We cut polymer sheet on contract, in cutting rooms that we run inside our customers' plants, and we build our own handling equipment. Today two people lift each cut ream from the guillotine to a pallet. Backs suffer and the piles lean. We need a polymer sheet palletizer: one operator slides the ream in at the height of the guillotine's table, and the machine squares it and lays it on the pile without marking or fanning the sheets.

Pallets leave on the site's outfeed bed, which reaches the machine and may carry a pallet's outer edge. The site supplies a fence and a light curtain. Rooms are dry, at 10 to 35 °C, with static and plastic dust. Our own fitters install and service the machines, so wearing parts must come from catalogues.

Our workshop and its regular suppliers cover casting, moulding, extrusion, machining, sheet metal, welding, printing, rubber, heat treatment, coating and wiring.

| Need | Target or limit |
|---|---|
| Volume | 20 a year |
| Ream | up to 200 kg, 750 x 1,050 mm, 50 to 140 mm high |
| Guillotine table | 900 mm high |
| Pallet | EN 13698-1, 800 x 1,200 mm |
| Outfeed bed | 195 mm high |
| Finished pile with pallet | 1,050 mm |
| Pace | one ream every 45 s |
| Sinking of the ream's support under load | 6 mm at most |
| Space, with all movement | 2.3 x 4.0 m, 2.65 m high |
| Mass | 1,400 kg |
| Supply | 230 V single phase, 3.2 kW; air at 6 bar |
| Safety functions | ISO 13849-1, category 3 |
| Cost to build | €40,000 |

## Design

**1. Lift the ream, not the pile**

A ream weighs 1,962 N. A full pile is 0.75 x 1.05 x 0.9 m of sheet, about 1,000 kg at 1,400 kg/m³. A lift under the pallet would carry that tonne, and would put a platform between the pallet and the 195 mm bed. I raise the ream's support instead. Its top travels from 400 to 1,415 mm, which takes in the guillotine's 900 mm.

**2. One column, with everything hung from one beam**

A portal would be stiffer, but its second leg would stand where the ream slides in or the pallet leaves. A single column keeps both sides open, and table and gauge share one 2,960 mm beam.

The price is overhang. With the ream over the pile, the hanging weight makes an estimated 4 kN m about the column's rails. On blocks 420 mm apart that is 9.5 kN. The load lies outside the rails, so the nearer rail takes about 1.6 times that, some 15 kN on a block, besides about 4.5 kN sideways. Size 45 long blocks are rated at 94.5 kN.

The beam is a 200 x 100 x 8 tube. Twisted by about 2.9 kN m, it sees 2.9 x 10⁶ / (2 x 192 x 92 x 8) = 10 MPa. Stiffness sets its size, not strength.

**3. Pull the table from under a loose ream**

A suction gripper would lift only the top sheet. So the ream floats on an air table, the table runs out over the pile and withdraws, and a gauge plate holds the ream back while it rolls off the nose.

- The table is 1,221 x 1,670 mm with 130 ball valves. The largest ream covers only 39% of it, and plain holes would waste air through the rest.
- 200 kg on 750 x 1,050 mm needs 25 mbar. The blower gives 70.
- At 70 mbar the floor is pushed off with 14 kN, so 90 plug welds hold it to the ribs, at about 150 N each.
- The skin is 1 mm stainless, bonded on after welding so that no weld marks the sheets. The glue insulates it, so a tab folds down from the skin's far end onto the table's earth stud.
- The nose roller is 50 mm across, with its top level with the skin. The roller's underside is 50 mm lower, which is the least drop onto the pile.
- A 30 mm steel wall is fence and saddle in one. Its blocks run on two size 30 rails, 120 mm apart. With the ream at the nose, one pair of blocks takes nearly all of it: 1,962 N x 0.60 m / 0.12 m = 9.8 kN, and about 14 kN with the table's own weight, against 47.3 kN.

**4. A screw for the lift**

Hydraulics would bring oil near the sheets, and chains stretch. A 40 x 10 ball screw hangs from bearings at the top, so the load keeps it in tension; the bottom bearing floats. The loaded lift weighs an estimated 8.3 kN and needs 9.2 kN with friction and 1 m/s². A 2 kW servo through 3:1 gives 0.85 x 9.55 x 3 x 2π / 0.01 = 15.3 kN at 111 mm/s. The load turns the motor back with 4 N m, against a 16 N m brake. But one brake is one channel: if it fails, the lift falls. A second spring brake must grip the screw itself, with at least twice the load's 8,300 x 0.01 / (2π) = 13 N m, so that it also stops a lift that is already falling; it costs some height. Its size, its seat between the screw's bearings and the coupling, and its own safe supply have still to be worked out. Motor, reducer and screw stand in one line, which the height limit allows.

**5. The same small servo twice**

Table and gauge each use a 400 W servo with a module 2 rack.

| Axis | Needs | Has | Speed |
|---|---|---|---|
| Table, 15:1, 20 teeth | 0.66 kN | 0.81 kN | 418 mm/s |
| Gauge, 16:1, 16 teeth | 0.37 kN | 1.08 kN | 300 mm/s |

Unbraked, the loaded table carries ½ x 437 x 0.418² = 38 J into a 50 J buffer. The gauge arm and clamp, about 90 kg at half a metre, roll their single rail with 440 N m, so four long blocks share it.

**6. Hold, measure and square**

A 40 mm cylinder presses the ream with 754 N through three felt pads, 100 mm square and 5 mm thick. They are bought ready to stick on, because felt wears and a sole cut to the foot's shape is in no catalogue. Its 175 mm stroke clears the 140 mm ream by 35 mm. Two 25 mm rods in ball bushes keep the foot level. The head slides along the arm by hand to suit the sheet and is locked by a screw. A second cylinder with a position transmitter measures the ream's height.

**7. A base for the pallet and for uneven floors**

The rim's top is at 195 mm, level with the bed. The pallet stands against the inner frame, with a lip over its inner bottom board so that it cannot tip. Its outer runner lies beyond the base, on the bed. Three feet under the inner frame carry the machine, and five on the rim steady it.

**8. Power, stops and moving cables**

Two kilowatts for the lift, 0.8 for the small servos, 0.25 for the blower and about 0.12 for control come to 3.2 kW before losses. Every safety device has a two-channel input. A stop brakes the drives and vents the cylinders; after 0.3 s, safe torque off and two contactors in series cut the power. But the air has only one dump valve: if it sticks, the cylinders stay under pressure. It must become a double valve with both halves monitored. Hanging loops feed the lift. Energy chains of 63 mm bend radius feed table and gauge.

**Making**

Twenty machines a year at €40,000 do not pay for casting patterns, so the frames are welded from stock.

- *Frames:* sawn S235 tube and bar with square ends, and laser-cut plate.
- *Seats* for rails, blocks and the screw's head: milled after welding, because welding pulls them out of line. Wall, carriage and head plate have seats 1 mm deep.
- *Covers, door, operator box:* laser-cut and folded, with relieved corners.
- *Bearing block, guide tubes, roller plugs, rods:* milled or turned.
- *Cylinder hood:* printed in PA12, since its shape would need a mould.
- *Bought:* rails, screw, racks, gearboxes, servos, cylinders, valves, blower, sensors and all electronics.

**Assembly and service**

1. Weld the base, fit its feet and level it.
2. Bolt down the welded column; fit rails and blocks.
3. Fit the screw, bearings, coupling, reducer and motor, with the screw's housings loose in their oversize holes.
4. Bolt on the carriage with its beam. Run the lift to each end on a temporary supply and tighten the housing there. Add rails, racks and switches.
5. Build the table on a bench and hang it. Shims between its lower blocks and the wall lift the free edge, by about 1 mm for each 0.1 mm. Shims from 0.3 to 2 mm set its pinion's backlash.
6. Add the gauge arm, whose motor plate shifts to set backlash, then the clamp and operator box.
7. Wire the cabinet in the rear of the column and hang its lift-off door.

**Check**

| Target | Verdict |
|---|---|
| 20 a year | Met: little tooling; the clamp's slotted rail may need an extrusion die |
| 200 kg ream | Met by calculation for rails and drives |
| 750 x 1,050 mm | Met; 148 mm to spare inside the skirt |
| 50 to 140 mm high | Met; the feeler reads 38 to 163 mm |
| 900 mm loading | Met; 400 to 1,415 mm |
| Pallet and 195 mm bed | Met; at the end of travel the roller is 11 mm above an empty pallet, where 10 mm more travel would leave only 1 mm |
| 1,050 mm pile | Met, with the table drawn back clear of a high pile for loading; the roller's underside rises to 1,365 mm |
| Square pile, no marked or fanned sheets | Not shown; the ream drops at least 50 mm off the nose, and the feeler's tip presses with 2.6 MPa; trials on the softest sheet must set the width of the feeler's tip and the table's speed as it withdraws |
| 45 s | To be tested; one ream's moves, one after another, take about 25 s plus ramps |
| 6 mm sinking | To be tested; estimate 4.5 mm at the leading corner |
| Space | Met as drawn; 2.02 x 3.43 m, 2.37 m high, which leaves 0.28 m for the second brake |
| 1,400 kg | To be weighed; estimates run from 1,170 to 1,270 kg |
| 230 V, 3.2 kW, 6 bar | Met as drawn; the lift's motor gives only 9.2 x 0.111 / 0.85 = 1.2 of its 2 kW, so the total is 2.4 kW, and 0.8 kW is left for losses, the second brake and the ionising bar; whether the 24 V supply can feed them is to be checked |
| Category 3 | Missed with one brake on the lift and one dump valve; the rest to be tested |
| Static and plastic dust | Missed; the table's skin is earthed, but nothing discharges the sheets |
| 10 to 35 °C | Not shown; the cabinet's heat on the warmest day must be worked out against its filter fan |
| Wearing parts from catalogues | Missed for the roller's sleeve and the pads at the top of the lift; the felts are bought |
| €40,000 | Not costed; stock sections, a shared servo and catalogue units serve it |

Weak spots that I accept, unless a change is named:

- The pallet needs the site's bed under its outer edge.
- The table's own weight bends it by a few millimetres more, so its free edge is shimmed high when it is hung; those shims are picked on the machine and not drawn.
- The safety edge's carrier hangs 1,198 mm from the wall's face. A 1,200 mm sheet would foul it, and the pallet must stand 10 mm or more back under the wall.
- Nothing discharges the static on the sheets. It can shock the operator or light the dust. An ionising bar must discharge the ream as it slides in. Where it can reach the whole ream without standing in its way, and which bar is safe in the dust, have still to be worked out.
- The roller's sleeve wears too, and is cut from stock, not bought ready. The brief wants catalogue parts, so the roller must change to one sold ready to fit. It has to be soft outside and stiff over the table's width, and its blocks may have to follow.
- The 5 mm pads at the top of the lift cushion a slow touch, not a full-speed run. I don't accept that: catalogue buffers sized for full speed must replace them.

The second brake, the double dump valve, the ionising bar, the ready-made roller and the top buffers are not yet in the model that follows, and must be worked out and built into it before its release.

design.py (build123d, millimetres) builds the pieces and their assembly, and ends with product, the parts list, where each made piece names the folder of its shop programs. Part 1 of 7:

FILE: design.py
"""Polymer sheet palletizer: a column with a ball screw lift, a travelling air table, and a gauge arm with a pneumatic clamp."""
import math
from collections import namedtuple
from functools import cache

from build123d import *


# x runs from the column to the table's free edge, y along the beam away from the roller. A size of three numbers is x, y, z.
RIGHT, LEFT, FAR, NEAR, UP, DOWN = (1, 0, 0), (-1, 0, 0), (0, 1, 0), (0, -1, 0), (0, 0, 1), (0, 0, -1)
BOTH = (-1, 1)
STANDING = (Align.CENTER, Align.CENTER, Align.MIN)
CUT = Mode.SUBTRACT
LEAD_IN = 0.5

# ---- Standard parts
PITCH = {3: 0.5, 4: 0.7, 5: 0.8, 6: 1, 8: 1.25, 10: 1.5, 12: 1.75, 16: 2, 20: 2.5}  # ISO 261
CLEARANCE = {3: 3.4, 4: 4.5, 5: 5.5, 6: 6.6, 8: 9, 10: 11, 12: 13.5, 16: 17.5, 20: 22}  # ISO 273
COUNTERBORE = {4: 8.5, 5: 9.5, 6: 11, 8: 15, 10: 18}
HEADS = {  # diameter, height, key
    "ISO4762": {3: (5.5, 3, 2.5), 4: (7, 4, 3), 5: (8.5, 5, 4), 6: (10, 6, 5), 8: (13, 8, 6), 10: (16, 10, 8), 12: (18, 12, 10), 16: (24, 16, 14)},
    "ISO7380": {3: (5.7, 1.65, 2), 4: (7.6, 2.2, 2.5), 5: (9.5, 2.75, 3), 6: (10.5, 3.3, 4), 8: (14, 4.4, 5)},
    "ISO10642": {4: (8.96, 2.48, 2.5), 5: (11.2, 3.1, 3), 6: (13.44, 3.72, 4), 8: (17.92, 4.96, 5)},
}
Rail = namedtuple("Rail", "width height waist pitch hole head sink")
Runner = namedtuple("Runner", "height gap width length steel along across")
RAIL_45, RUNNER_45 = Rail(45, 38, 33, 105, 14, 20, 17), Runner(70, 9.5, 86, 171.2, 128.8, 80, 60)  # ISO 12090-1, long blocks
RAIL_30, RUNNER_30 = Rail(28, 26, 20.5, 80, 9, 14, 12), Runner(45, 6, 60, 120.4, 93, 60, 40)
BEARING_206, BEARING_6002 = (30, 62, 16), (15, 32, 9)  # bore, outside, width
MODULE, TABLE_TEETH, GAUGE_TEETH, PRESSURE_ANGLE, BACKLASH, RACK_SIDE, RACK_HOLE = 2, 20, 16, 20, 0.15, 20, 8
TABLE_PINION_R, GAUGE_PINION_R = MODULE * TABLE_TEETH / 2, MODULE * GAUGE_TEETH / 2
HUB, SET_SCREW = (26, 10), (4, 4)  # a pinion's hub, and the ISO 4029 screw over its key
NUTS = {4: (7, 3.2), 12: (18, 6), 20: (30, 10)}  # ISO 4032 and 4035: flats, height
WASHER_6, WASHER_8 = (6.4, 12, 1.6), (8.4, 16, 1.6)  # ISO 7089
HEAVY_WASHERS = {8: (8.4, 21, 4), 10: (10.5, 25, 4), 16: (17, 40, 6)}  # DIN 7349
FLOATING = {8: 11, 10: 13.5}  # holes in which a piece is aligned before its screws are tightened
TIGHT, SHRINK, KNURL, SLIP = 0.015, 0.03, 0.04, 0.03  # interference of bearing rings, of dowels, and of knurled bushes; play of a dowel
G_QUARTER = 13.16  # ISO 228 G1/4

LIFT_RANGE, TABLE_RANGE, GAUGE_RANGE, SETTING_RANGE = (-480, 535), (-530, 970), (-1105, 100), (-120, 275)
TABLE_RUN_OFF, GAUGE_RUN_OFF = 30, 20  # from each end of a range to its buffer; the loaded table brakes in 24, the gauge in 8
CLAMP_STROKE, FEELER_RANGE = 175, (-62, 63)
FEELER_STROKE = FEELER_RANGE[1] - FEELER_RANGE[0]
LEAD, LIFT_RATIO, TABLE_RATIO, GAUGE_RATIO = 10, 3, 15, 16

# ---- Base
BASE_X, BASE_Y, BASE_Z = 915, 1130, 120  # half width, half length, underside
TUBE, TUBE_WALL, CAP, TUBE_CAP, CAP_HOLE, CAP_HOLE_Z = 75, 4, 4, 8, 35, 45
NUT_PLATE, TAPPED_WALL = (20, 14, 8), 6  # a full thread behind thin walls
RIM_X, RIM_Y = BASE_X - TUBE / 2, BASE_Y - TUBE / 2
CROSS_X, CENTRE_TUBE_Y, JOINT_PLATE, JOINT_SCREWS = (-550, 225), -335, (100, 90, 6), (88, 66)
SPINE_Y, SPINE_BACK, SPINE_FRONT, SPINE_Z, SPINE_W, SPINE_H = 520, -930, 335, 100, 80, 120
SPINE_TOP, SPINE_MID = SPINE_Z + SPINE_H, SPINE_Y - SPINE_W / 2
SPINE_CAP, SPINE_CAP_LEG, SPINE_CAP_SCREWS = 3, 57, (35, 64)
SEAT_X, SEAT_BAR, SEAT_BOLTS_Y = (-820, -480), (60, 700, 20), (-240, -100, 100, 240)
EAR_X, EAR_PAD, EAR_HOLE = -800, (200, 60, 20), (11, -40)  # the hole: diameter, and its place beside the bolt
FOOT_BLOCK, MIDDLE_FOOT_Y, FOOT_D, FOOT_DISC, FOOT_H, FOOT_STUD = (110, 110, 25), -200, 120, 20, 130, 20
FOOT_X, FOOT_Y = BASE_X - FOOT_BLOCK[0] / 2, BASE_Y - FOOT_BLOCK[1] / 2
ANCHOR_HOLE = (13, 42)  # diameter, radius of its place
SPINE_FOOT, SPINE_FOOT_X = (60, 60, 25), 40
SPINE_FEET = [(SEAT_X[0], 0), *[(SPINE_FOOT_X, s * SPINE_MID) for s in BOTH]]  # the machine stands on these three, and the rim's feet steady it
TIE_PLATE, FOOT_TAB, TIE_PITCH, TIE_ROWS = (100, 48, 5), (100, 40, 5), 64, (107, 135)
SOCKET = (50, 45, 25)
STOP_X, STOP_Y, STOP_LEGS, STOP_T, STOP_SCREWS_X = (-685, 305), -460, (60, 100), 4, (-640, -480, 280)
BOSS = (25, 15)  # diameter, height
BUFFER_X, BUFFER_Y, BUFFER_BAR, BUFFER_POST, BUFFER_CAP, BUFFER = -295, 210, (50, 640, 25), (40, 80, 125), 10, (40, 30)  # the roller stops 11 above an empty pallet
BUFFER_BAR_SCREWS_Y = (-290, 0, 290)
TRAY_X, TRAY_Y, TRAY_T, PALLET_SENSOR = (-268, 322), 455, 3, (225, -130)
PALLET_SENSOR_TURN = 30  # its side window looks past the end of the stop at the pallet's middle block
TRAY_LIP_X, TRAY_LIP_Y = (20, 250), -560  # over the 22 thick bottom board of an EN 13698-1 pallet, between its blocks

# ---- Column
FOOT_Z, FOOT_T, FOOT_PLATE_X, FOOT_PLATE_Y, EAR_Y = SPINE_TOP + SEAT_BAR[2], 12, (-900, -358), 380, 510
COLUMN_Z, COLUMN_TOP = FOOT_Z + FOOT_T, 2130
COLUMN_H = COLUMN_TOP - COLUMN_Z
POST, POST_WALL, POST_X, POST_Y = (80, 60, COLUMN_H), 5, SEAT_X[1], 315
LIFT_PAD, LIFT_RAIL_L, LIFT_RAIL_END = (19.5, 50, 1872), 1872, 22.5
LIFT_SEAT = POST_X + POST[0] / 2 + LIFT_PAD[0]
SIDE_X, SIDE_Y, SIDE_T = (-860, -482), POST_Y + POST[1] / 2, 5
WEB_X, WEB_T, WEB_TOP = -640, 3, 2095  # the cabinet lies behind the web
WEB_HOLES, CABLE_HOLE = ((-110, 2050), (240, 2040), (-300, 560), (-200, 330)), 30
JAMB, SILL_H, DOOR_X = (6, 40, WEB_TOP - COLUMN_Z), 25, -856
DOOR, DOOR_T, DOOR_Z, DOOR_SEAL = (644, 1815, 40), 2, (COLUMN_Z + WEB_TOP) / 2, (8, 4.5)
DOOR_GAP = 3  # the lugs seat on the jamb with the foam squeezed by a third
DOOR_BACK = DOOR_X - DOOR_GAP - DOOR[2]
HINGE, HINGE_AT, HINGE_PIN, DOOR_LUG, DOOR_FIXINGS_Z = (14, 50), (-12, 10), (8, 25), (15, 20, 50), (450, 1175, 1900)
EXHAUST, EXHAUST_AT, DOOR_EARTH = (120, 12), (150, 420), (DOOR_BACK + DOOR_T, 270, 560)
BACKPLATE, BACKPLATE_Z, BACKPLATE_SCREWS = (600, 1300, 4), 1250, (550, 620)
PANEL_FACE = WEB_X - BOSS[1] - BACKPLATE[2]
UNIT_EAR, UNIT_EAR_T = 14, 3
CABINET = {  # width, height, depth, and each place as y, z
    "Lift drive": ((90, 180, 165), [(200, 1650)]), "Axis drive": ((45, 160, 150), [(70, 1650), (-20, 1650)]), "Brake resistor": ((60, 200, 30), [(-180, 1650)]),
    "Controller": ((150, 90, 80), [(-170, 1150)]), "Safety relay": ((45, 100, 115), [(-30, 1150)]), "Edge relay": ((23, 100, 115), [(30, 1150)]),
    "Power supply": ((50, 125, 115), [(-170, 800)]), "Branch breaker": ((36, 85, 75), [(110, 800)]), "Axis breaker": ((36, 85, 75), [(25, 1400)]),
    "Blower relay": ((23, 80, 75), [(-70, 800)]), "Breaker": ((36, 85, 75), [(180, 800)]), "Contactor": ((45, 80, 90), [(45, 800), (-10, 800)]),
    "Terminal strip": ((180, 45, 45), [(160, 1250)]),
}
SERVICE_X, INLET_Z, SWITCH_Z, FAN_Z, FAN, FAN_PITCH = -765, 420, 620, 1850, (120, 38), 105  # far side
GUARD_Z, COLUMN_EARTH, LUG_T, LUG_L, GLAND = 900, (-810, SIDE_Y, 470), 1, 16, (20, 24, 24)  # M20 x 1.5: thread, flats, height
DUMP_Z, GLAND_PAIR = 1040, 36
SERVICE_GLANDS_Z = (INLET_Z, *[z + s * GLAND_PAIR / 2 for z in (SWITCH_Z, DUMP_Z) for s in BOTH], GUARD_Z)
LOOP_GLANDS, LOOP_BOTTOM, GLAND_HOLE = ((-810, 1290), (-765, 1290), (-810, 1230), (-765, 1230), (-690, 1150)), 580, 25
VENT_AT, VENT, VENT_SCREWS = (-760, 1626), (78, 82, 1.5), (66, 70)
SWITCH_RAIL, SWITCH_RAIL_X, SWITCH_RAIL_Z, SWITCH_RAIL_PITCH, TIE_HOLES = (50, 12, 1700), -450, 305, 330, (4.5, 40, 40)  # holes: diameter, pitch, count
LIFT_SWITCH_Z, SWITCH, SWITCH_HOLES = (795, 1607, 1850, 1938), (40, 16, 14), 20  # lower limit, home, upper limit, and the terminal block of their leads
SWITCH_GAP, SWITCH_GRIP, OVERRUN = 2.5, 10, 2
AIR_UNIT_AT, AIR_UNIT_SCREWS, AIR_PORTS = (-755, 470), (50, 55), (-110, -45)
TRUNKING = (25, 16)
SIDE_HOLES, SERVICE_BOX = ((-560, 560), AIR_UNIT_AT), (70, 90, 55)
HEAD_Z, HEAD_TUBE, HEAD_WALL, HEAD_FLANGE, HEAD_Y, HEAD_TIP, HEAD_TIE_X = 1900, 80, 5, 90, 175, -172, -590
HEAD_ROOT, HEAD_WEB = WEB_X + WEB_T, HEAD_TUBE - 2 * HEAD_WALL
HEAD_X, HEAD_L = (HEAD_ROOT + HEAD_TIP) / 2, HEAD_TIP - HEAD_ROOT
EYE_BOSS, NEAR_EYES_X, FAR_EYES_X = (35, 16), (-215, -345), (-200, -280)
HEAD_PLATE, HEAD_SLOT, HEAD_SEAT_W, SEAT_DEPTH = (150, 400, 15), 50, 130, 1  # every seat of a rail, a block or the screw is milled after welding
HEAD_PAD, HEAD_PAD_Y = (30, 60, 5), 105

# ---- Lift drive
SCREW_X, SCREW_D, SCREW_END = -415, 40, 22
HEAD_BLOCK, HEAD_LIP, HEAD_LIP_D, HEAD_BOLTS, HEAD_SEAT = (120, 120, 42), 8, 54, 96, HEAD_Z - SEAT_DEPTH
COVER_D, COVER_T, COVER_SPIGOT, COVER_BORE, COVER_CIRCLE = 84, 6, 2, 52, 73
HOUSING, HOUSING_RECESS, HOUSING_WINDOW = (120, 120, 88), 14, 18
HOUSING_Z = HEAD_SEAT + HEAD_BLOCK[2]
REDUCER_Z = HOUSING_Z + HOUSING[2]
REDUCER, REDUCER_PILOT, REDUCER_CIRCLE, REDUCER_SHAFT, ADAPTER = (90, 90, 62), 80, 100, (20, 38), (105, 105, 58)
MOTOR_Z = REDUCER_Z + REDUCER[2] + ADAPTER[2]
Servo = namedtuple("Servo", "side length flange pilot spigot circle shaft reach")
BIG, SMALL = Servo(130, 200, 12, 110, 5, 145, 22, 45), Servo(60, 78, 8, 50, 3, 70, 14, 30)
ENCODER_L = 18
MOTOR_SOCKET_X, MOTOR_SOCKETS_Z, MOTOR_SOCKET_D = -25, (120, 162), 24
COUPLING, COUPLING_Z, LOCKNUT = (55, 62), HEAD_SEAT + 60, (45, 14)
COUPLING_SLIT, COUPLING_SCREW_X, COUPLING_SCREWS_Z = 2, -18, (14, 48)
FOOT_HOUSING, FOOT_HOUSING_CIRCLE, FOOT_BEARING_Z = (110, 30), 86, COLUMN_Z + 10
SCREW_Z = FOOT_BEARING_Z + BEARING_206[2]
SCREW_L = HEAD_SEAT + HEAD_LIP - SCREW_Z
NUT_Z, NUT_BODY, NUT_FLANGE, NUT_FLATS, NUT_CIRCLE = 1150, (63, 79), (93, 14), 70, 78  # DIN 69051
NUT_ANGLES = (45, 75, 105, 135, 225, 255, 285, 315)
NUT_HOUSING_BACK, NUT_HOUSING_W, NUT_HOUSING_H, NUT_HOUSING_SCREWS = 50, 110, 70, (76, 34)
NUT_DOWEL, NUT_DOWELS_Y = (10, 30), 14

# ---- Lift frame
CARRIAGE_SEAT = LIFT_SEAT + RUNNER_45.height
CARRIAGE_Y, CARRIAGE_Z, CARRIAGE_T, SEAT_W = 430, (760, 1345), 20, 120
CARRIAGE_PLUG, CARRIAGE_GROOVE_END, UPPER_PLUGS_Y = (-121, 1261), -140, (-790, -525)
LIFT_RUNNERS_Z, HOLD_DOWN = (835, 1255), (270, 0, 4, 1)
BEAM_BACK = CARRIAGE_SEAT - SEAT_DEPTH + CARRIAGE_T
BEAM, BEAM_CORNER, BEAM_START, BEAM_Z = (100, 2960, 200), 12, -1396, 890
BEAM_WALL = 8  # EN 10210
BEAM_X, BEAM_FACE, BEAM_Y, BEAM_TOP = BEAM_BACK + BEAM[0] / 2, BEAM_BACK + BEAM[0], BEAM_START + BEAM[1] / 2, BEAM_Z + BEAM[2]
CAP_LUG = (30, 10, 15)
TABLE_PAD, TABLE_RAILS_Z, TABLE_RAIL_END = (18.5, 2950, 40), (915, 1035), 30
TABLE_SEAT = BEAM_FACE + TABLE_PAD[0]
TABLE_RACK_Y, TABLE_RACK_L, TABLE_RACK_Z, RACK_SCREW_PITCH = -398, 1600, TABLE_RAILS_Z[1] + TABLE_PAD[2] / 2, 200
TABLE_RACK_X = BEAM_FACE + 1  # clear of the tube, so that it is set parallel to the rail
DECK, DECK_Y = (90, 1780, 12), -3
DECK_TOP = BEAM_TOP + DECK[2]
GAUGE_RAIL_X, GAUGE_RAIL_Y, GAUGE_RAIL_L, GAUGE_RAIL_END, GAUGE_RACK_Y, GAUGE_RACK_L = -300, -875, 1760, 40, -540, 1300
RACK_PAD_Y = (GAUGE_RACK_Y - GAUGE_RACK_L / 2, DECK_Y - DECK[1] / 2)
END_STOP = (32, 16, 18)
TABLE_STOP, TABLE_STOP_Z, TABLE_BUFFER_X = (40, 60, 40), 982, BEAM_FACE + 21  # between the rails
GAUGE_STOP, GAUGE_BUFFER, GAUGE_BUFFER_STUD, GAUGE_BUFFER_X = (50, 20, 80), (25, 20), (6, 10), -317
UPPER_BEAM, UPPER_WALL = (80, 416, 80), 6
UPPER_START, UPPER_Z = -CARRIAGE_Y - UPPER_BEAM[1], CARRIAGE_Z[1] - UPPER_BEAM[2]
UPPER_X, UPPER_LUG, UPPER_CAP_SCREWS = BEAM_BACK - UPPER_BEAM[0] / 2, (55, 10, 12), ((-20, 28), (20, 28), (-20, -28))
INNER_POST, INNER_POST_Y, INNER_POST_SCREWS_Z, INNER_POST_HOLE = (50, 30, 245), -788, (1035, 1065), (7, 8, 150)  # hole: diameter, place across and up
POST_CHEEK, POST_CHEEK_Z, CHEEK_SCREWS_Z = (6, 30, 110), 1225, (1289, 1319)
OUTER_POST, OUTER_POST_BACK, OUTER_POST_SCREWS, POST_FOOT, POST_FOOT_SCREWS = (60, 20, 224), BEAM_BACK - 32, 28, (74, 64, 6), (18, 44)
EXTENSION_W, EXTENSION_H, EXTENSION_Z, EXTENSION_STRIP = 20, 40, 1280, (4, 225, 15)
EXTENSION_HEAD = (50, 20, EXTENSION_H)
STIFFENER = (10, 270, 40)
FLAG, FLAG_Y, FLAG_Z = (95, 4, 50), -(SIDE_Y + SWITCH_RAIL[1] + SWITCH[2] + SWITCH_GAP + 2), 1270
GAUGE_SWITCHES = ((-548, 1316), (-522, 1296))  # front limit and home
BEAM_SWITCH, BEAM_SWITCH_GRIP = (40, 16, 10), 6
GAUGE_FLAG = (11, 30, 10)  # each in its switch's lane; the spar stays three sensing ranges away
GAUGE_FLAGS = ((GAUGE_SWITCHES[0][0] - GAUGE_RANGE[0] + OVERRUN, GAUGE_SWITCHES[0][1]), (250, GAUGE_SWITCHES[1][1]))
GAUGE_BACK_SWITCH = (GAUGE_FLAGS[1][0] + GAUGE_FLAG[1] + GAUGE_RANGE[1] + OVERRUN, GAUGE_FLAGS[1][1])
SWITCH_BOX, SWITCH_BOX_Y, SWITCH_BOX_SCREWS, SWITCH_BOX_GRIP, SWITCH_BOX_GLAND = (20, 96, 33), 410, (-35, 5), 28, (18, 40)
SENSOR_X, SENSOR_Y, SENSOR_T, SENSOR_DROP, PILE_SENSOR = -252, -1375, 12, 72, (50, 70, 8)
SENSOR_OUTLINE = ((0, 0), (0, -SENSOR_DROP), (48, -SENSOR_DROP), (58, -34), (95, -34), (95, 0))
SENSOR_HOLES, SENSOR_EDGE_HOLE = ((8, -22), (77, -9), (20, -64)), (6, 12, -10)  # the tapped edge hole: thread, depth, place
SENSOR_HOLE_Y, LIFT_EARTH = -1262, (BEAM_BACK, 460, 1030)
LEAD_HOLE, LEAD_HOLE_Y = 13, 45  # beside each switch
LIFT_BOX, LIFT_BOX_Y, LIFT_BOX_Z = (200, 120, 60), 620, 990

# ---- Table
WALL_BACK, WALL_T, WALL_Z, WALL_GROOVES_Z, WALL_GROOVE = TABLE_SEAT + RUNNER_30.height - SEAT_DEPTH, 30, (835, 1085), (920, 1000), (3, 1)
WALL_FACE, WALL_SEAT_W, WALL_SUNK = WALL_BACK + WALL_T, 100, 9
TABLE_Y, TABLE_L, TABLE_EDGE, TABLE_TOP, TOP_T, TABLE_DECK_T, BOTTOM_T = -195, 1670, 1082, 880, 1, 2, 2
TABLE_START, TABLE_END, TABLE_W, TABLE_X = TABLE_Y - TABLE_L / 2, TABLE_Y + TABLE_L / 2, TABLE_EDGE - WALL_FACE, (TABLE_EDGE + WALL_FACE) / 2
RIB_W, RIB_H, RIB_WALL, RIB_VENT, RIB_VENT_PITCH, PLUG_SLOT, PLUG_PITCH, PLUGS = 20, 40, 2, 22, 280, (40, 9), 80, 15
RIB_Z = TABLE_TOP - TOP_T - TABLE_DECK_T - RIB_H
TABLE_UNDER = RIB_Z - BOTTOM_T
PORT_PITCH, PORTS, PORT_D, PORT_RIM, PORT_PLAY = (120, 130), (10, 13), 16, 19, 1.5
RIBS_Y = [TABLE_Y + (2 * k - 4.5) * PORT_PITCH[1] for k in range(6)]
TABLE_RUNNERS_Y = (-735, 465)
NOSE_W, ROLLER_Y, ROLLER_D, ROLLER_TUBE, ROLLER_GAP, PLUG_L, PLUG_RIM = 20, -1077, 50, (45, 2.5), 2, 28, 3
ROLLER_Z, NOSE_H = TABLE_TOP - ROLLER_D / 2, 45
NOSE_Z = TABLE_TOP - TOP_T - NOSE_H  # a step down from the skin, so that no sheet catches
INNER_BLOCK, OUTER_BLOCK, BLOCK_Z = (35, 76, 70), (15, 80, 48), 832
INNER_BLOCK_FACE, INNER_BLOCK_PLUGS = WALL_FACE - 1, ((-30, -28), (-30, 28))  # behind the wall's face, so that the ream slides past
BLOCK_DOWEL_Z, INNER_BLOCK_SCREWS_Z, PLUG_BORE, GLUE_GAP = 870, (870, 883), 26, 0.2
JOURNAL_K5, PLUG_SET = 0.01, 0.5  # each plug is set along the tube before its adhesive cures
ROLLER_X = (INNER_BLOCK_FACE + ROLLER_GAP, TABLE_EDGE - ROLLER_GAP)
ROLLER_L = ROLLER_X[1] - ROLLER_X[0]
SKIRT_T, SKIRT_Z, SKIRT_START, SKIRT_LIP = 3, 745, -1098, 25
SKIRT_L, SKIRT_Y = TABLE_END - SKIRT_START, (TABLE_END + SKIRT_START) / 2
EDGE_X, EDGE_CARRIER, EDGE_RUBBER, EDGE_CAP = 1072, (26, 15), (20, 35), (28, 6)
WALL_COVER_T, WALL_COVER_BACK, WALL_COVER_LIP, WALL_END_T, WALL_END_W, WALL_END_HEAD = 2, -226, 28, 3, 35, (47, 32)
WALL_COVER_W = WALL_FACE + 2 * WALL_COVER_T - WALL_COVER_BACK
WALL_COVER_X, WALL_END_SCREWS_Z = WALL_COVER_BACK + WALL_COVER_W / 2, (935, 1060)
WAY_Y, WAY_Z, DROP_X = (-300, TABLE_END), 1074, -180  # trunking on the wall's back, above the rails
STRIKER = (58, 30, 40)
TABLE_PINION = (TABLE_RACK_X + RACK_SIDE - MODULE + TABLE_PINION_R, -618)
DRIVE_PLATE_Y, DRIVE_PLATE_BACK, DRIVE_PLATE_T, DRIVE_LUG, DRIVE_LUGS_Y = (-672, -498), -228, 10, (15, 20, 85), (-655, -515)
TABLE_DRIVE_Z, DRIVE_SHIM = WALL_Z[1] + DRIVE_PLATE_T, 1
GEAR_D, GEAR_L, GEAR_PILOT, GEAR_CIRCLE, GEAR_SHAFT, GEAR_KEY = 60, 70, 35, 52, (14, 38), (5, 30)
KEY_TOP, SET_SCREW_Z, PINION_GAP = GEAR_SHAFT[0] / 2 + 3 * GEAR_KEY[0] / 8, RACK_SIDE + HUB[1] / 2, 2
ELBOW_RISE, ELBOW_REACH, ELBOW_R, ELBOW_BASE = 75, 65, 33, 68
PLUG_BOX, PLUG_BOX_Y = (40, 70, 16), -440
COVER_EARTH = (DROP_X - 20, PLUG_BOX_Y + 100, WALL_Z[1])
TABLE_BOX, TABLE_BOX_X, BOX_PAD = (36, 110, 40), -60, (190, 6, RIB_H)
TABLE_BOX_Y, TABLE_BOX_Z = TABLE_END + BOX_PAD[1], RIB_Z + RIB_H / 2
TABLE_EARTH = (TABLE_BOX_X + 105, TABLE_BOX_Y + TOP_T, RIB_Z + 32)
SKIN_TAB = (12, 18)  # width, drop: it lies under the table's earth lug
TABLE_FLAG, TABLE_SWITCH_Z = (WALL_BACK - BEAM_FACE - BEAM_SWITCH[2] - SWITCH_GAP, 50, 10), 950
TABLE_SWITCHES_Y = (TABLE_Y - TABLE_FLAG[1] / 2 + TABLE_RANGE[0] - OVERRUN, 0, TABLE_Y + TABLE_FLAG[1] / 2 + TABLE_RANGE[1] + OVERRUN)  # limit, home, limit
CHAIN_X, CHAIN_BEND, TABLE_CHAIN_LOW = WALL_BACK - SOCKET[0] / 2, 63, 748
TABLE_CHAIN_Y, TABLE_CHAIN_Z = (900, 575), (TABLE_CHAIN_LOW, TABLE_CHAIN_LOW + 2 * CHAIN_BEND)  # the energy chain's fixed and moving end
TROUGH, TROUGH_X, TROUGH_HANGER, TROUGH_HANGERS_Y = (90, 950, 5), -209, (10, 60), (60, 475, 890)
TROUGH_TOP = TABLE_CHAIN_Z[0] - SOCKET[2] / 2
BLOWER_AT, BLOWER_PAD, BLOWER, BLOWER_SCREWS, BLOWER_PORT = (980, 360), (150, 150, 8), (146, 130), 124, 50

# ---- Gauge arm
SLED_Z, SLED_X, SLED_Y, SLED_T, GAUGE_RUNNERS_Y = DECK_TOP + RUNNER_30.height, (-330, -240), (40, 755), 12, (322, 446, 570, 694)
GAUGE_STOPS_Y = [y + travel + s * (GAUGE_RUN_OFF + GAUGE_BUFFER[1]) for y, travel, s in zip(SLED_Y, GAUGE_RANGE, BOTH)]
OUTER_POST_Y, EXTENSION_Y = GAUGE_STOPS_Y[0] - OUTER_POST[1] / 2, (GAUGE_STOPS_Y[0] + EXTENSION_HEAD[1], UPPER_START - CAP)  # that post is the gauge's front stop
GAUGE_PINION = (BEAM_FACE - RACK_SIDE + MODULE - GAUGE_PINION_R, -35)
MOTOR_PLATE, MOTOR_PLATE_Y, MOTOR_PLATE_SCREWS_Y = (66, 340, 12), 85, (105, 150, 238)
SLED_POST, SLED_POSTS_Y, DRIVER_HOLE = 40, (62, 195, *GAUGE_RUNNERS_Y), 17
ARM_Z, ARM_W, ARM_H, ARM_WALL, ARM_ROOT, ARM_Y = 1208, 60, 140, 4, -248, 440
SPAR_X, SPAR_Y, SPAR_WINDOW = ARM_ROOT - ARM_W / 2, (40, 740), (200, 56)
LID, LID_AT, LID_SCREWS = (315, 134, 3), (207, 1253), ((70, 1222), (214, 1222), (345, 1222), (70, 1308), (345, 1308))
ARM_STRIP, ARM_STRIP_AT, ARM_WAY_Z, BOX_WAY_Z = (30, 100, 28), (220, 1265), 1318, 1328
MOTOR_LEADS_Z, SENSOR_LEAD_Z, GAUGE_EARTH = (1269, 1304), 1275, (ARM_ROOT - ARM_W + ARM_WALL, 132, 1245)
WIDE_SOCKET, CHAIN_MOUTH, CHAIN_SHELF, GAUGE_CHAIN_Y = (70, 45, 25), (50, 18), (70, 630, 2.5), 1095
GAUGE_CHAIN_Z = (BEAM_TOP + WIDE_SOCKET[2] / 2, BEAM_TOP + WIDE_SOCKET[2] / 2 + 2 * CHAIN_BEND)
NIP_GUARD, NIP_AT, NIP_SCREWS = (28, 8, 29), (-3.5, 38), 16
VALVES, VALVES_AT, VALVES_HOLE = (76, 40, 34), (100, 1300), 25  # behind the clamp arm, under its top
SLOT_RAIL_X, SLOT_RAIL, SLOT_PITCH, SLOT_MOUTH, SLOT_ROOM, SLOT_SCREWS_X = (-240, 715), (40, 60), 30, (8.4, 4), (16.6, 7), (-180, 30, 240, 470)
SLOT_FACE, SLOT_Z = ARM_Y - ARM_W / 2 - SLOT_RAIL[0], ARM_Z + SLOT_RAIL[1] / 2
RAIL_END, RAIL_END_T, RAIL_END_LEG, RAIL_END_SLANT = (94, 76), 2, 55, 40
BOX_BACK, BOX, BOX_T, BOX_Y, BOX_Z, FACE_T = 545, (270, 312, 93), 1.5, 485, 1444, 2
BOX_FACE = BOX_BACK + BOX[2] + FACE_T
BOX_FLANGE, BOX_FLANGE_Z, BOX_STRIP, BOX_SCREWS = (150, 270, 6), 1200, (4, 15, 304), (110, 70)
BOX_TAB = (4, 30, 15)
ARM_X = (ARM_ROOT, BOX_BACK - BOX_FLANGE[2])
SCREEN, SCREEN_CUT, SCREEN_Z, BUTTONS_Y, BUTTON_Z, BUTTON_HOLE = (194, 134), (170, 112), 1476, (430, 476, 522, 572), 1333, 22.5  # IEC 60947-5-1 holes
GAUGE_Y, GAUGE_X, GAUGE_Z, GAUGE_T = 587, (-120, 548), (884, 1188), 6
REACH_X, REACH_Y, REACH_Z, BRIDGE_END = (-145, 1039), GAUGE_Y + GAUGE_T + TUBE / 2, 1165, 50
HANGER, HANGER_WALL, HANGERS_X, HANGER_Z = 40, 5, (-20, 458), 900
APRON_Z, APRON_T, GAUGE_RIB, GAUGE_SCREWS_Z = 1050, 2, (20, 8), (915, 985, 1075, 1140)
APRONS_X = ((HANGERS_X[0] + 12, HANGERS_X[1] - 12), (HANGERS_X[1] + 12, GAUGE_X[1]))
APRON_GUSSET, APRON_GUSSETS_X = (45, 70, 3), (215, 310)
WIPER, WIPER_PADS_X, WIPER_PAD = (8, 15), (252, 396, 525), (36, 8, 10)
WIPER_LIP, GAUGE_SLOT = 3, (11, 6.5)  # the slots set the lip down onto the table
FELT_STRIP = 10  # width as sold; it reaches a little way under the gauge plate
REACH_CAP, END_PLATE, END_SCREWS = 6, (110, 184, 5), 40
POD, POD_WALL, PODS_X, POD_LID, DUCT, DUCT_START = (80, 75, 100), 2, (820, 1005), 2, (30, 40), 480
EYE_AT, EYE_D, SENSOR_PLATE, OBSTACLE_SENSOR, REACH_HOLES = (915, 1280), 18, (200, 60, 4), (22, 30, 20), ((20, 50), (42, 34))
FEELER_X, FEELER_BODY, FEELER_ROD, FEELER_SCREWS, FEELER_PAD, FEELER_Z = 360, (40, 40, 152), 12, 28, (45, 20), 988
FEELER_TIP, FEELER_STUD = (16, 8), (8, 30)
FEELER_PORTS_Z, FEELER_PLUG_Z, FITTING, FITTING_THREAD, FITTING_HOLE = (1199, 1326), 1270, (10, 20), (5, 4), 18  # on its back, outside the arm or behind a hole
FEELER_WINDOW, FEELER_FACE = (43, 43), ARM_Z + ARM_H - ARM_WALL - FEELER_BODY[2]
FEELER_OUT = FEELER_RANGE[1] + 5

# ---- Clamp
CLAMP_X, CLAMP_Y = 185, 285
SLIDE_X, SLIDE_H, SLIDE_T, SLIDE_APRON, KEY_L, KEY_SCREWS, LOCK_X = (85, 375), 70, 12, 180, 280, (-125, 65, 125), 318
SLIDE_MID, SLIDE_FACE = sum(SLIDE_X) / 2, SLOT_FACE - SLIDE_T
KEY_NECK, KEY_HEAD = (8, 4.3), (16, 6.2)
SHELF, SHELF_Z, SHELF_SLOT = (350, 2 * (SLIDE_FACE - CLAMP_Y), 12), 1092, 54
SHELF_TOP = SHELF_Z + SHELF[2]
CHEEK_FOOT, CHEEK_H, CHEEK_T, CHEEK_Y, CROWN_L, CROWN_T, BACK_PLATE, BACK_SCREWS = 290, 53, 8, 47, 200, 10, (160, 10, 90), (120, 55)
CROWN_TOP = SHELF_TOP + CHEEK_H + CROWN_T
GUSSET_X, GUSSET_D, PIN_AT, PIN = 65, 20, (135, 62), (14, 45)
SOLE_Z, SOLE_T, CLAMP_FOOT, CLAMP_FOOT_SUNK = TABLE_TOP, 5, (390, 110, 12), 5
SOLE_PAD, SOLE_PITCH = 100, 120  # square felt pads as sold, in a row under the foot
CLAMP_FOOT_TOP = SOLE_Z + SOLE_T + CLAMP_FOOT[2]
POT_X, POT, POT_NECK, YOKE = 125, (76, 53), (20, 10), (290, 40, 20)
YOKE_Z = CLAMP_FOOT_TOP + POT[1] + POT_NECK[1]
ROD_X, ROD_D, ROD_L, ROD_CAP = 70, 25, 450, (35, 10)
GUIDE, GUIDE_BORE, GUIDE_CIRCLE, BALL_BUSH, GUIDE_CAP = (54, 140), 27, 42, (40, 112), 5
Cylinder40 = namedtuple("Cylinder40", "bore side cap dead screws collar collar_l rod shoulder thread")
AIR = Cylinder40(40, 54, 33, 105, 38, 35, 21, 16, 30, 24)  # ISO 15552
ROD_SET = 8  # thread left out of the yoke: set so that the sole just brushes the table, then locked
CYLINDER_Z, CYLINDER_L = YOKE_Z + YOKE[2] + ROD_SET + CLAMP_STROKE + AIR.shoulder, AIR.dead + CLAMP_STROKE
SPACER_D, PRESS = 78, 0.08
REED, REED_X = (6, 6, 30), 9
HOOD_Z, HOOD_WALL, HOOD_SHELF, HOOD_TURN, HOOD_ROUND = 1335, 2.5, 4, 60, 10
HOOD_ROWS = ((0, 0, 45, 44), (50, 0, 46, 45), (100, 2, 47, 44), (150, 9, 52, 40), (200, 16, 57, 28))  # height, lean, half length, half width

# ---- Materials and finishes
S235, DC01, C45, ALU, INOX = "mild steel S235", "steel DC01", "steel C45", "aluminium 6061-T6", "stainless steel 304"
BLACK, WHITE, YELLOW, BRIGHT, ZINC = "#1c1c1e paint", "#ebebe8 paint", "#e5a00d paint", "anodised aluminium", "zinc steel"
PTFE = "#55585c PTFE"
MIRROR = "blackened steel"  # the table's skin is black mirror stainless, coloured as sold, and bonded on once the deck is welded and dressed flat


def facing(at, way, across=None):
    """A place whose z looks along way."""
    return Plane(at, x_dir=across or (FAR if way[0] else RIGHT), z_dir=way).location


def grid(dx, dy, nx=2, ny=2):
    return [((i - (nx - 1) / 2) * dx, (j - (ny - 1) / 2) * dy) for i in range(nx) for j in range(ny)]


def circle(d, angles=(45, 135, 225, 315)):
    return [(d / 2 * math.cos(math.radians(a)), d / 2 * math.sin(math.radians(a))) for a in angles]


def turned(x, y, z, angle):
    return Location((x, y, z), (0, 0, angle))


def mid(span):
    return (span[0] + span[1]) / 2


def wide(span):
    return span[1] - span[0]


def rail_holes(rail, length, first):
    return [(first + k * rail.pitch, 0) for k in range(int((length - first - rail.head) // rail.pitch) + 1)]


def unit_ears(size):
    return grid(0, size[1] + UNIT_EAR, 1, 2)


def rack_holes(length):
    return [(RACK_HOLE, y) for _, y in grid(0, RACK_SCREW_PITCH, 1, math.ceil(length / RACK_SCREW_PITCH))]


CORNERS = [(FOOT_X, -FOOT_Y, 0), (FOOT_X, FOOT_Y, 90), (-FOOT_X, FOOT_Y, 180), (-FOOT_X, -FOOT_Y, 270)]
RIM_FEET = [*CORNERS, (FOOT_X, MIDDLE_FOOT_Y, 0)]
TABLE_GEAR, GAUGE_GEAR = Pos(*TABLE_PINION, TABLE_DRIVE_Z), Pos(*GAUGE_PINION, SLED_Z)
SERVOS = [TABLE_GEAR * facing((0, ELBOW_REACH, ELBOW_RISE), FAR), GAUGE_GEAR * Pos(0, 0, GEAR_L)]
OUTPUTS = [TABLE_GEAR * Rot(0, 0, 180 + math.degrees((TABLE_PINION[1] - TABLE_RACK_Y) / TABLE_PINION_R) % (360 / TABLE_TEETH)),
           GAUGE_GEAR * Rot(0, 0, math.degrees((GAUGE_RACK_Y - GAUGE_PINION[1]) / GAUGE_PINION_R))]
PINIONS = [at * Pos(0, 0, z + PINION_GAP - at.position.Z) for at, z in zip(OUTPUTS, (TABLE_RACK_Z, DECK_TOP))]
ROLLER_ENDS = [facing((ROLLER_X[0], ROLLER_Y, ROLLER_Z), RIGHT), facing((ROLLER_X[1], ROLLER_Y, ROLLER_Z), LEFT)]
TABLE_STOPS_Y = [TABLE_Y + travel + s * (STRIKER[1] / 2 + TABLE_RUN_OFF + BUFFER[1]) for travel, s in zip(TABLE_RANGE, BOTH)]
HINGES = [Pos(DOOR_X + HINGE_AT[0], DOOR[0] / 2 + HINGE_AT[1], z) for z in DOOR_FIXINGS_Z]
COVER_SPANS = ((TABLE_START, DRIVE_PLATE_Y[0] - 1), (DRIVE_PLATE_Y[1] + 1, TABLE_END))

# Where the copies of each piece stand.
PLACES = {
    "Front tube": [Pos(RIM_X, 0, BASE_Z)],
    "Back tube": [Pos(-RIM_X, s * (SPINE_Y + JOINT_PLATE[2] + BASE_Y - TUBE_CAP) / 2, BASE_Z) for s in BOTH],
    "End tube": [turned(0, -RIM_Y, BASE_Z, 0), turned(0, RIM_Y, BASE_Z, 180)],
    "Cross tube": [Pos(x, s * (SPINE_Y + JOINT_PLATE[2] + BASE_Y - TUBE) / 2, BASE_Z) for s in BOTH for x in CROSS_X],
    "Centre tube": [Pos((SPINE_FRONT + BASE_X - TUBE) / 2, CENTRE_TUBE_Y, BASE_Z)],
    "Joint plate": [*[facing((x, s * SPINE_Y, BASE_Z + TUBE / 2), (0, s, 0), (-s, 0, 0)) for s in BOTH for x in (*CROSS_X, -RIM_X)],
        *[facing((x, CENTRE_TUBE_Y, BASE_Z + TUBE / 2), RIGHT) for x in (SPINE_FRONT, BASE_X - TUBE - JOINT_PLATE[2])]],
    "Tube cap": [facing((sx * RIM_X, sy * (BASE_Y - TUBE_CAP / 2), BASE_Z), (0, -sx, 0), (sx, 0, 0)) for sx in (1, -1) for sy in BOTH],
    "Corner socket": [Pos(sx * (RIM_X + TUBE_WALL), sy * (BASE_Y - TUBE_CAP - SOCKET[1] / 2), BASE_Z + TUBE) for sx in (1, -1) for sy in BOTH],
    "Spine side": [Pos((SPINE_BACK + SPINE_FRONT - SPINE_CAP) / 2, -SPINE_MID, SPINE_Z),
        facing(((SPINE_BACK + SPINE_FRONT - SPINE_CAP) / 2, SPINE_MID, SPINE_TOP), DOWN)],
    "Spine rung": [Pos(x, 0, SPINE_Z) for x in (*SEAT_X, SPINE_FRONT - SPINE_W / 2)],
    "Buffer rung": [Pos(BUFFER_X, 0, SPINE_Z)],
    "Spine back cap": [facing((SPINE_BACK, s * SPINE_MID, SPINE_Z + SPINE_H / 2), LEFT) for s in BOTH],
    "Spine front cap": [facing((SPINE_FRONT, s * (SPINE_MID + SPINE_CAP / 2), SPINE_Z + SPINE_H / 2), LEFT, (0, s, 0)) * Pos(0, 0, -SPINE_CAP) for s in BOTH],
    "Nut plate": [*[facing((sx * (FOOT_X - TIE_PITCH / 2), s * (BASE_Y - TUBE_WALL), TIE_ROWS[1]), (0, -s, 0)) for s in BOTH for sx in BOTH],
        *[facing((SPINE_FRONT - SPINE_CAP_SCREWS[0], s * (SPINE_Y - TUBE_WALL), SPINE_Z + (SPINE_H + k * SPINE_CAP_SCREWS[1]) / 2), (0, -s, 0)) for s in BOTH
        for k in BOTH]],
    "Seat bar": [Pos(x, 0, SPINE_TOP) for x in SEAT_X],
    "Ear pad": [Pos(EAR_X, s * SPINE_MID, SPINE_TOP) for s in BOTH],
    "Tray": [Pos(mid(TRAY_X), 0, SPINE_TOP)],
    "Foot tab": [facing((math.copysign(BASE_X, x), y, TIE_ROWS[0] + 10), (math.copysign(1, x), 0, 0), (0, math.copysign(1, x), 0)) for x, y, _ in RIM_FEET],
    "Tie plate": [facing((x, math.copysign(BASE_Y, y), mid(TIE_ROWS)), (0, math.copysign(1, y), 0)) for x, y, _ in CORNERS],
    "Foot block": [turned(x, y, BASE_Z - FOOT_BLOCK[2], angle) for x, y, angle in RIM_FEET],
    "Spine foot block": [Pos(x, y, SPINE_Z - SPINE_FOOT[2]) for x, y in SPINE_FEET],
    "Levelling foot": [*[Pos(x, y, 0) for x, y, _ in RIM_FEET], *[Pos(x, y, 0) for x, y in SPINE_FEET]],
    "Foot lock nut": [*[Pos(x, y, BASE_Z - FOOT_BLOCK[2] - NUTS[FOOT_STUD][1]) for x, y, _ in RIM_FEET],
        *[Pos(x, y, SPINE_Z - SPINE_FOOT[2] - NUTS[FOOT_STUD][1]) for x, y in SPINE_FEET]],
    "Stop boss": [Pos(x, STOP_Y - 34, SPINE_TOP) for x in STOP_SCREWS_X],
    "Pallet stop": [Pos(mid(STOP_X), STOP_Y - STOP_LEGS[0] / 2, SPINE_TOP + BOSS[1])],
    "Buffer bar": [Pos(BUFFER_X, 0, SPINE_TOP)],
    "Buffer post": [Pos(BUFFER_X, s * BUFFER_Y, SPINE_TOP + BUFFER_BAR[2]) for s in BOTH],
    "Buffer cap": [Pos(BUFFER_X, s * BUFFER_Y, SPINE_TOP + BUFFER_BAR[2] + BUFFER_POST[2]) for s in BOTH],
    "Lift buffer": [Pos(BUFFER_X, s * BUFFER_Y, SPINE_TOP + BUFFER_BAR[2] + BUFFER_POST[2] + BUFFER_CAP) for s in BOTH],
    "Column foot": [Pos(mid(FOOT_PLATE_X), 0, FOOT_Z)],
    "Column post": [Pos(POST_X, s * POST_Y, COLUMN_Z) for s in BOTH],
    "Lift rail pad": [Pos(LIFT_SEAT - LIFT_PAD[0] / 2, s * POST_Y, COLUMN_TOP - LIFT_PAD[2]) for s in BOTH],
    "Near side": [facing((mid(SIDE_X), -SIDE_Y, COLUMN_Z), NEAR)],
    "Far side": [facing((mid(SIDE_X), SIDE_Y + SIDE_T, COLUMN_Z), NEAR)],
    "Column web": [facing((WEB_X, 0, COLUMN_Z), RIGHT)],
    "Cabinet roof": [Pos((DOOR_X + HEAD_ROOT) / 2, 0, WEB_TOP)],
    "Door jamb": [turned(DOOR_X + JAMB[0] / 2, s * (SIDE_Y - JAMB[1] / 2), COLUMN_Z, 90 + 90 * s) for s in BOTH],
    "Door sill": [Pos(DOOR_X + JAMB[0] / 2, 0, z) for z in (COLUMN_Z, WEB_TOP - SILL_H)],
    "Hinge pin": HINGES,
    "Ear washer": [Pos(EAR_X, s * SPINE_MID, COLUMN_Z) for s in BOTH],
    "Backplate boss": [facing((WEB_X, y, BACKPLATE_Z + z), LEFT) for y, z in grid(*BACKPLATE_SCREWS, 2, 3)],
    "Near bracket": [Pos(HEAD_X, -HEAD_Y, HEAD_Z + HEAD_TUBE - HEAD_WALL)],
    "Far bracket": [Pos(HEAD_X, HEAD_Y, HEAD_Z + HEAD_TUBE - HEAD_WALL)],
    "Bracket web": [Pos(HEAD_X, s * HEAD_Y + k * (HEAD_TUBE - HEAD_WALL) / 2, HEAD_Z + HEAD_WALL) for s in BOTH for k in BOTH],
    "Bracket sole": [Pos(HEAD_X, s * HEAD_Y, HEAD_Z) for s in BOTH],
    "Post tie": [Pos(POST_X, s * (HEAD_Y + HEAD_TUBE / 2 + POST_Y - POST[1] / 2) / 2, HEAD_Z + HEAD_WALL) for s in BOTH],
    "Side tie": [Pos(HEAD_TIE_X, s * (HEAD_Y + HEAD_TUBE / 2 + SIDE_Y) / 2, HEAD_Z + HEAD_WALL) for s in BOTH],
    "Head plate": [Pos(SCREW_X, 0, HEAD_Z - HEAD_PLATE[2])],
    "Head pad": [Pos(SCREW_X + (HEAD_PLATE[0] - HEAD_PAD[0]) / 2, s * HEAD_PAD_Y, HEAD_Z - HEAD_PLATE[2] - HEAD_PAD[2]) for s in BOTH],
    "Eye boss": [Pos(x, y, HEAD_Z + HEAD_TUBE) for xs, y in ((NEAR_EYES_X, -HEAD_Y), (FAR_EYES_X, HEAD_Y)) for x in xs],
    "Lifting eye": [turned(x, y, HEAD_Z + HEAD_TUBE + EYE_BOSS[1], angle)
        for x, y, angle in ((NEAR_EYES_X[0], -HEAD_Y, 90), (FAR_EYES_X[0], HEAD_Y, 45), (FAR_EYES_X[1], HEAD_Y, 70))],
    "Lift rail": [facing((LIFT_SEAT, s * POST_Y, COLUMN_TOP), RIGHT, DOWN) for s in BOTH],
    "Vent plate": [facing((VENT_AT[0], -SIDE_Y - SIDE_T, VENT_AT[1]), NEAR)],
    "Switch rail": [Pos(SWITCH_RAIL_X, -SIDE_Y - SWITCH_RAIL[1] / 2, SWITCH_RAIL_Z)],
    "Fixed switch": [facing((SWITCH_RAIL_X + 15, -SIDE_Y - SWITCH_RAIL[1], z), NEAR, UP) for z in LIFT_SWITCH_Z[:3]],
    "Switch terminal block": [facing((SWITCH_RAIL_X + 15, -SIDE_Y - SWITCH_RAIL[1], LIFT_SWITCH_Z[3]), NEAR, UP)],
    "Pallet sensor": [turned(*PALLET_SENSOR, SPINE_TOP + TRAY_T, PALLET_SENSOR_TURN)],
    "Air unit": [facing((AIR_UNIT_AT[0], -SIDE_Y - SIDE_T, AIR_UNIT_AT[1]), NEAR)],
    "Air coupler": [facing((AIR_UNIT_AT[0] + x, -SIDE_Y - SIDE_T - 35, AIR_UNIT_AT[1] - 15), DOWN) for x in AIR_PORTS],
    "Web trunking": [Pos(HEAD_ROOT + TRUNKING[1] / 2, 0, WEB_TOP - TRUNKING[0])],
    "Side trunking": [Pos(SIDE_X[0] + 170, s * (SIDE_Y - TRUNKING[1] / 2), COLUMN_TOP - TRUNKING[0]) for s in BOTH],
    "Cabinet door": [facing((DOOR_BACK, 0, DOOR_Z), RIGHT)],
    "Door seal": [facing((DOOR_X - DOOR_SEAL[1], 0, DOOR_Z), RIGHT)],
    "Door lug": [Pos(DOOR_X - DOOR_LUG[0] / 2, -(DOOR[0] + DOOR_LUG[1]) / 2, z - DOOR_LUG[2] / 2) for z in DOOR_FIXINGS_Z],
    "Hinge socket": HINGES,
    "Exhaust filter": [facing((DOOR_BACK, *EXHAUST_AT), LEFT)],
    "Door earth lug": [facing(DOOR_EARTH, RIGHT, DOWN)],
    "Door nut": [facing(Vector(DOOR_EARTH) + (LUG_T, 0, 0), RIGHT),
        *[facing((DOOR_BACK + DOOR_T, EXHAUST_AT[0] + y, EXHAUST_AT[1] + z), RIGHT) for y, z in grid(FAN_PITCH, FAN_PITCH)]],
    "Backplate": [facing((WEB_X - BOSS[1], 0, BACKPLATE_Z), LEFT, NEAR)],
    "Lift drive": [facing((PANEL_FACE, y, z), LEFT, NEAR) for y, z in CABINET["Lift drive"][1]],
    "Axis drive": [facing((PANEL_FACE, y, z), LEFT, NEAR) for y, z in CABINET["Axis drive"][1]],
    "Brake resistor": [facing((PANEL_FACE, y, z), LEFT, NEAR) for y, z in CABINET["Brake resistor"][1]],
    "Controller": [facing((PANEL_FACE, y, z), LEFT, NEAR) for y, z in CABINET["Controller"][1]],
    "Safety relay": [facing((PANEL_FACE, y, z), LEFT, NEAR) for y, z in CABINET["Safety relay"][1]],
    "Edge relay": [facing((PANEL_FACE, y, z), LEFT, NEAR) for y, z in CABINET["Edge relay"][1]],
    "Power supply": [facing((PANEL_FACE, y, z), LEFT, NEAR) for y, z in CABINET["Power supply"][1]],
    "Breaker": [facing((PANEL_FACE, y, z), LEFT, NEAR) for y, z in CABINET["Breaker"][1]],

    "Branch breaker": [facing((PANEL_FACE, y, z), LEFT, NEAR) for y, z in CABINET["Branch breaker"][1]],
    "Axis breaker": [facing((PANEL_FACE, y, z), LEFT, NEAR) for y, z in CABINET["Axis breaker"][1]],
    "Blower relay": [facing((PANEL_FACE, y, z), LEFT, NEAR) for y, z in CABINET["Blower relay"][1]],
    "Contactor": [facing((PANEL_FACE, y, z), LEFT, NEAR) for y, z in CABINET["Contactor"][1]],
    "Terminal strip": [facing((PANEL_FACE, y, z), LEFT, NEAR) for y, z in CABINET["Terminal strip"][1]],
    "Mains inlet": [facing((SERVICE_X, SIDE_Y + SIDE_T, INLET_Z), FAR)],
    "Main switch": [facing((SERVICE_X, SIDE_Y + SIDE_T, SWITCH_Z), FAR)],
    "Guard socket": [facing((SERVICE_X, SIDE_Y + SIDE_T, GUARD_Z), FAR)],
    "Dump valve": [facing((SERVICE_X, SIDE_Y + SIDE_T, DUMP_Z), FAR)],
    "Filter fan": [facing((SERVICE_X, SIDE_Y + SIDE_T, FAN_Z), FAR)],
    "Cable gland": [*[facing((x, SIDE_Y + SIDE_T, z), FAR) for x, z in LOOP_GLANDS], *[facing((SERVICE_X, SIDE_Y, z), NEAR) for z in SERVICE_GLANDS_Z]],
    "Column earth lug": [facing(COLUMN_EARTH, NEAR, UP)],
    "Side grommet": [facing((SIDE_HOLES[0][0], -SIDE_Y, SIDE_HOLES[0][1]), NEAR)],
    "Web grommet": [facing((WEB_X, y, z), RIGHT) for y, z in WEB_HOLES],
    "Foot housing": [Pos(SCREW_X, 0, COLUMN_Z)],
    "Foot bearing outer": [Pos(SCREW_X, 0, FOOT_BEARING_Z)],
    "Foot housing washer": [Pos(SCREW_X + x, y, COLUMN_Z + FOOT_HOUSING[1]) for x, y in circle(FOOT_HOUSING_CIRCLE)],
    "Head washer": [facing((SCREW_X + x, y, HEAD_Z - HEAD_PLATE[2]), DOWN) for x, y in grid(HEAD_BOLTS, HEAD_BOLTS)],
    "Bearing block": [Pos(SCREW_X, 0, HEAD_SEAT)],
    "Thrust bearing outer": [Pos(SCREW_X, 0, HEAD_SEAT + HEAD_LIP + k * BEARING_206[2]) for k in range(2)],
    "Bearing cover": [Pos(SCREW_X, 0, HOUSING_Z)],
    "Coupling housing": [Pos(SCREW_X, 0, HOUSING_Z)],
    "Lift reducer": [Pos(SCREW_X, 0, REDUCER_Z)],
    "Lift reducer adapter": [Pos(SCREW_X, 0, REDUCER_Z + REDUCER[2])],
    "Lift motor": [Pos(SCREW_X, 0, MOTOR_Z)],
    "Lift motor rotor": [Pos(SCREW_X, 0, MOTOR_Z)],
    "Lift reducer input": [Pos(SCREW_X, 0, MOTOR_Z)],
    "Lift reducer output": [Pos(SCREW_X, 0, REDUCER_Z)],
    "Coupling": [Pos(SCREW_X, 0, COUPLING_Z)],
    "Ball screw": [Pos(SCREW_X, 0, SCREW_Z)],
    "Foot bearing inner": [Pos(SCREW_X, 0, FOOT_BEARING_Z)],
    "Circlip": [Pos(SCREW_X, 0, FOOT_BEARING_Z - 1.5)],
    "Thrust bearing inner": [Pos(SCREW_X, 0, HEAD_SEAT + HEAD_LIP + k * BEARING_206[2]) for k in range(2)],
    "Locknut": [Pos(SCREW_X, 0, HEAD_SEAT + HEAD_LIP + 2 * BEARING_206[2])],
    "Ball nut": [Pos(SCREW_X, 0, NUT_Z)],
    "Safety nut": [Pos(SCREW_X, 0, NUT_Z - NUT_FLANGE[1])],
    "Nut housing": [Pos(SCREW_X, 0, NUT_Z)],
    "Nut dowel": [facing((CARRIAGE_SEAT - NUT_DOWEL[1] / 2, s * NUT_DOWELS_Y, NUT_Z + NUT_HOUSING_H / 2), RIGHT) for s in BOTH],
    "Lift block": [facing((LIFT_SEAT, s * POST_Y, z), RIGHT, DOWN) for z in LIFT_RUNNERS_Z for s in BOTH],
    "Carriage": [facing((BEAM_BACK - CARRIAGE_T, 0, mid(CARRIAGE_Z)), RIGHT)],
    "Carriage stiffener": [Pos(BEAM_BACK + STIFFENER[0] / 2, 0, CARRIAGE_Z[1] - STIFFENER[2])],
    "Switch flag": [Pos(BEAM_BACK - CARRIAGE_T - FLAG[0] / 2, FLAG_Y, FLAG_Z)],
    "Main beam": [Pos(BEAM_X, BEAM_Y, BEAM_Z)],
    "Cap lug": [Pos(BEAM_X, BEAM_Y + s * (BEAM[1] - CAP_LUG[1]) / 2, z) for s in BOTH for z in (BEAM_Z + BEAM_WALL, BEAM_TOP - BEAM_WALL - CAP_LUG[2])],
    "Beam cap": [facing((BEAM_X, BEAM_Y + s * BEAM[1] / 2, BEAM_Z + BEAM[2] / 2), (0, s, 0)) for s in BOTH],
    "Lower rail pad": [Pos(BEAM_FACE + TABLE_PAD[0] / 2, BEAM_Y, TABLE_RAILS_Z[0] - TABLE_PAD[2] / 2)],
    "Upper rail pad": [Pos(BEAM_FACE + TABLE_PAD[0] / 2, BEAM_Y, TABLE_RAILS_Z[1] - TABLE_PAD[2] / 2)],
    "Deck": [Pos(BEAM_FACE - DECK[0] / 2, DECK_Y, BEAM_TOP)],
    "Rack pad": [Pos(BEAM_FACE - RACK_SIDE / 2, mid(RACK_PAD_Y), BEAM_TOP)],
    "Table rail": [facing((TABLE_SEAT, BEAM_Y - TABLE_PAD[1] / 2, z), RIGHT) for z in TABLE_RAILS_Z],
    "Gauge rail": [turned(GAUGE_RAIL_X, GAUGE_RAIL_Y, DECK_TOP, 90)],
    "Table rack": [Pos(TABLE_RACK_X, TABLE_RACK_Y, TABLE_RACK_Z)],
    "Gauge rack": [turned(BEAM_FACE, GAUGE_RACK_Y, DECK_TOP, 180)],
    "End stop": [*[Pos(BEAM_FACE + END_STOP[0] / 2, BEAM_Y + s * (TABLE_PAD[1] - END_STOP[1]) / 2, TABLE_RACK_Z) for s in BOTH],
        Pos(BEAM_FACE - DECK[0] + END_STOP[0] / 2, GAUGE_RAIL_Y - END_STOP[1] / 2, DECK_TOP)],
    "Table stop": [facing((BEAM_FACE + TABLE_STOP[0] / 2, y, TABLE_STOP_Z), (0, -s, 0)) for y, s in zip(TABLE_STOPS_Y, BOTH)],
    "Table buffer": [facing((TABLE_BUFFER_X, y, TABLE_STOP_Z), (0, -s, 0)) for y, s in zip(TABLE_STOPS_Y, BOTH)],
    "Gauge stop": [Pos(BEAM_BACK + GAUGE_STOP[0] / 2, GAUGE_STOPS_Y[1] + GAUGE_STOP[1] / 2, BEAM_TOP)],
    "Gauge buffer": [facing((GAUGE_BUFFER_X, y, SLED_Z + SLED_T / 2), (0, -s, 0)) for y, s in zip(GAUGE_STOPS_Y, BOTH)],
    "Upper beam": [Pos(UPPER_X, UPPER_START + UPPER_BEAM[1] / 2, UPPER_Z)],
    "Upper cap lug": [Pos(UPPER_X, UPPER_START + UPPER_LUG[1] / 2, z) for z in (UPPER_Z + UPPER_WALL, CARRIAGE_Z[1] - UPPER_WALL - UPPER_LUG[2])],
    "Upper beam cap": [facing((UPPER_X, UPPER_START, UPPER_Z + UPPER_BEAM[2] / 2), NEAR)],
    "Extension": [Pos(BEAM_BACK - EXTENSION_W / 2, mid(EXTENSION_Y), EXTENSION_Z)],
    "Extension head": [Pos(OUTER_POST_BACK + EXTENSION_HEAD[0] / 2, EXTENSION_Y[0] - EXTENSION_HEAD[1] / 2, EXTENSION_Z)],
    "Extension strip": [Pos(BEAM_BACK + EXTENSION_STRIP[0] / 2, mid(EXTENSION_Y), EXTENSION_Z + (EXTENSION_H - EXTENSION_STRIP[2]) / 2)],
    "Inner post": [Pos(BEAM_BACK - INNER_POST[0] / 2, INNER_POST_Y, UPPER_Z - INNER_POST[2])],
    "Post cheek": [Pos(BEAM_BACK + POST_CHEEK[0] / 2, INNER_POST_Y, POST_CHEEK_Z)],
    "Outer post": [Pos(OUTER_POST_BACK + OUTER_POST[0] / 2, OUTER_POST_Y, BEAM_TOP + POST_FOOT[2])],
    "Post foot": [Pos(OUTER_POST_BACK + POST_FOOT[0] / 2, OUTER_POST_Y, BEAM_TOP)],
    "Switch box": [Pos(BEAM_BACK - CARRIAGE_T / 2, SWITCH_BOX_Y, CARRIAGE_Z[1])],
    "Beam switch": [*[facing((BEAM_BACK, y, z), RIGHT) for y, z in (*GAUGE_SWITCHES, GAUGE_BACK_SWITCH)],
        *[facing((BEAM_FACE, y, TABLE_SWITCH_Z), RIGHT) for y in TABLE_SWITCHES_Y]],
    "Beam grommet": [facing((SENSOR_X, SENSOR_HOLE_Y, BEAM_Z + BEAM_WALL), DOWN),
        *[facing((BEAM_FACE - BEAM_WALL, y + LEAD_HOLE_Y, TABLE_SWITCH_Z), RIGHT) for y in TABLE_SWITCHES_Y]],
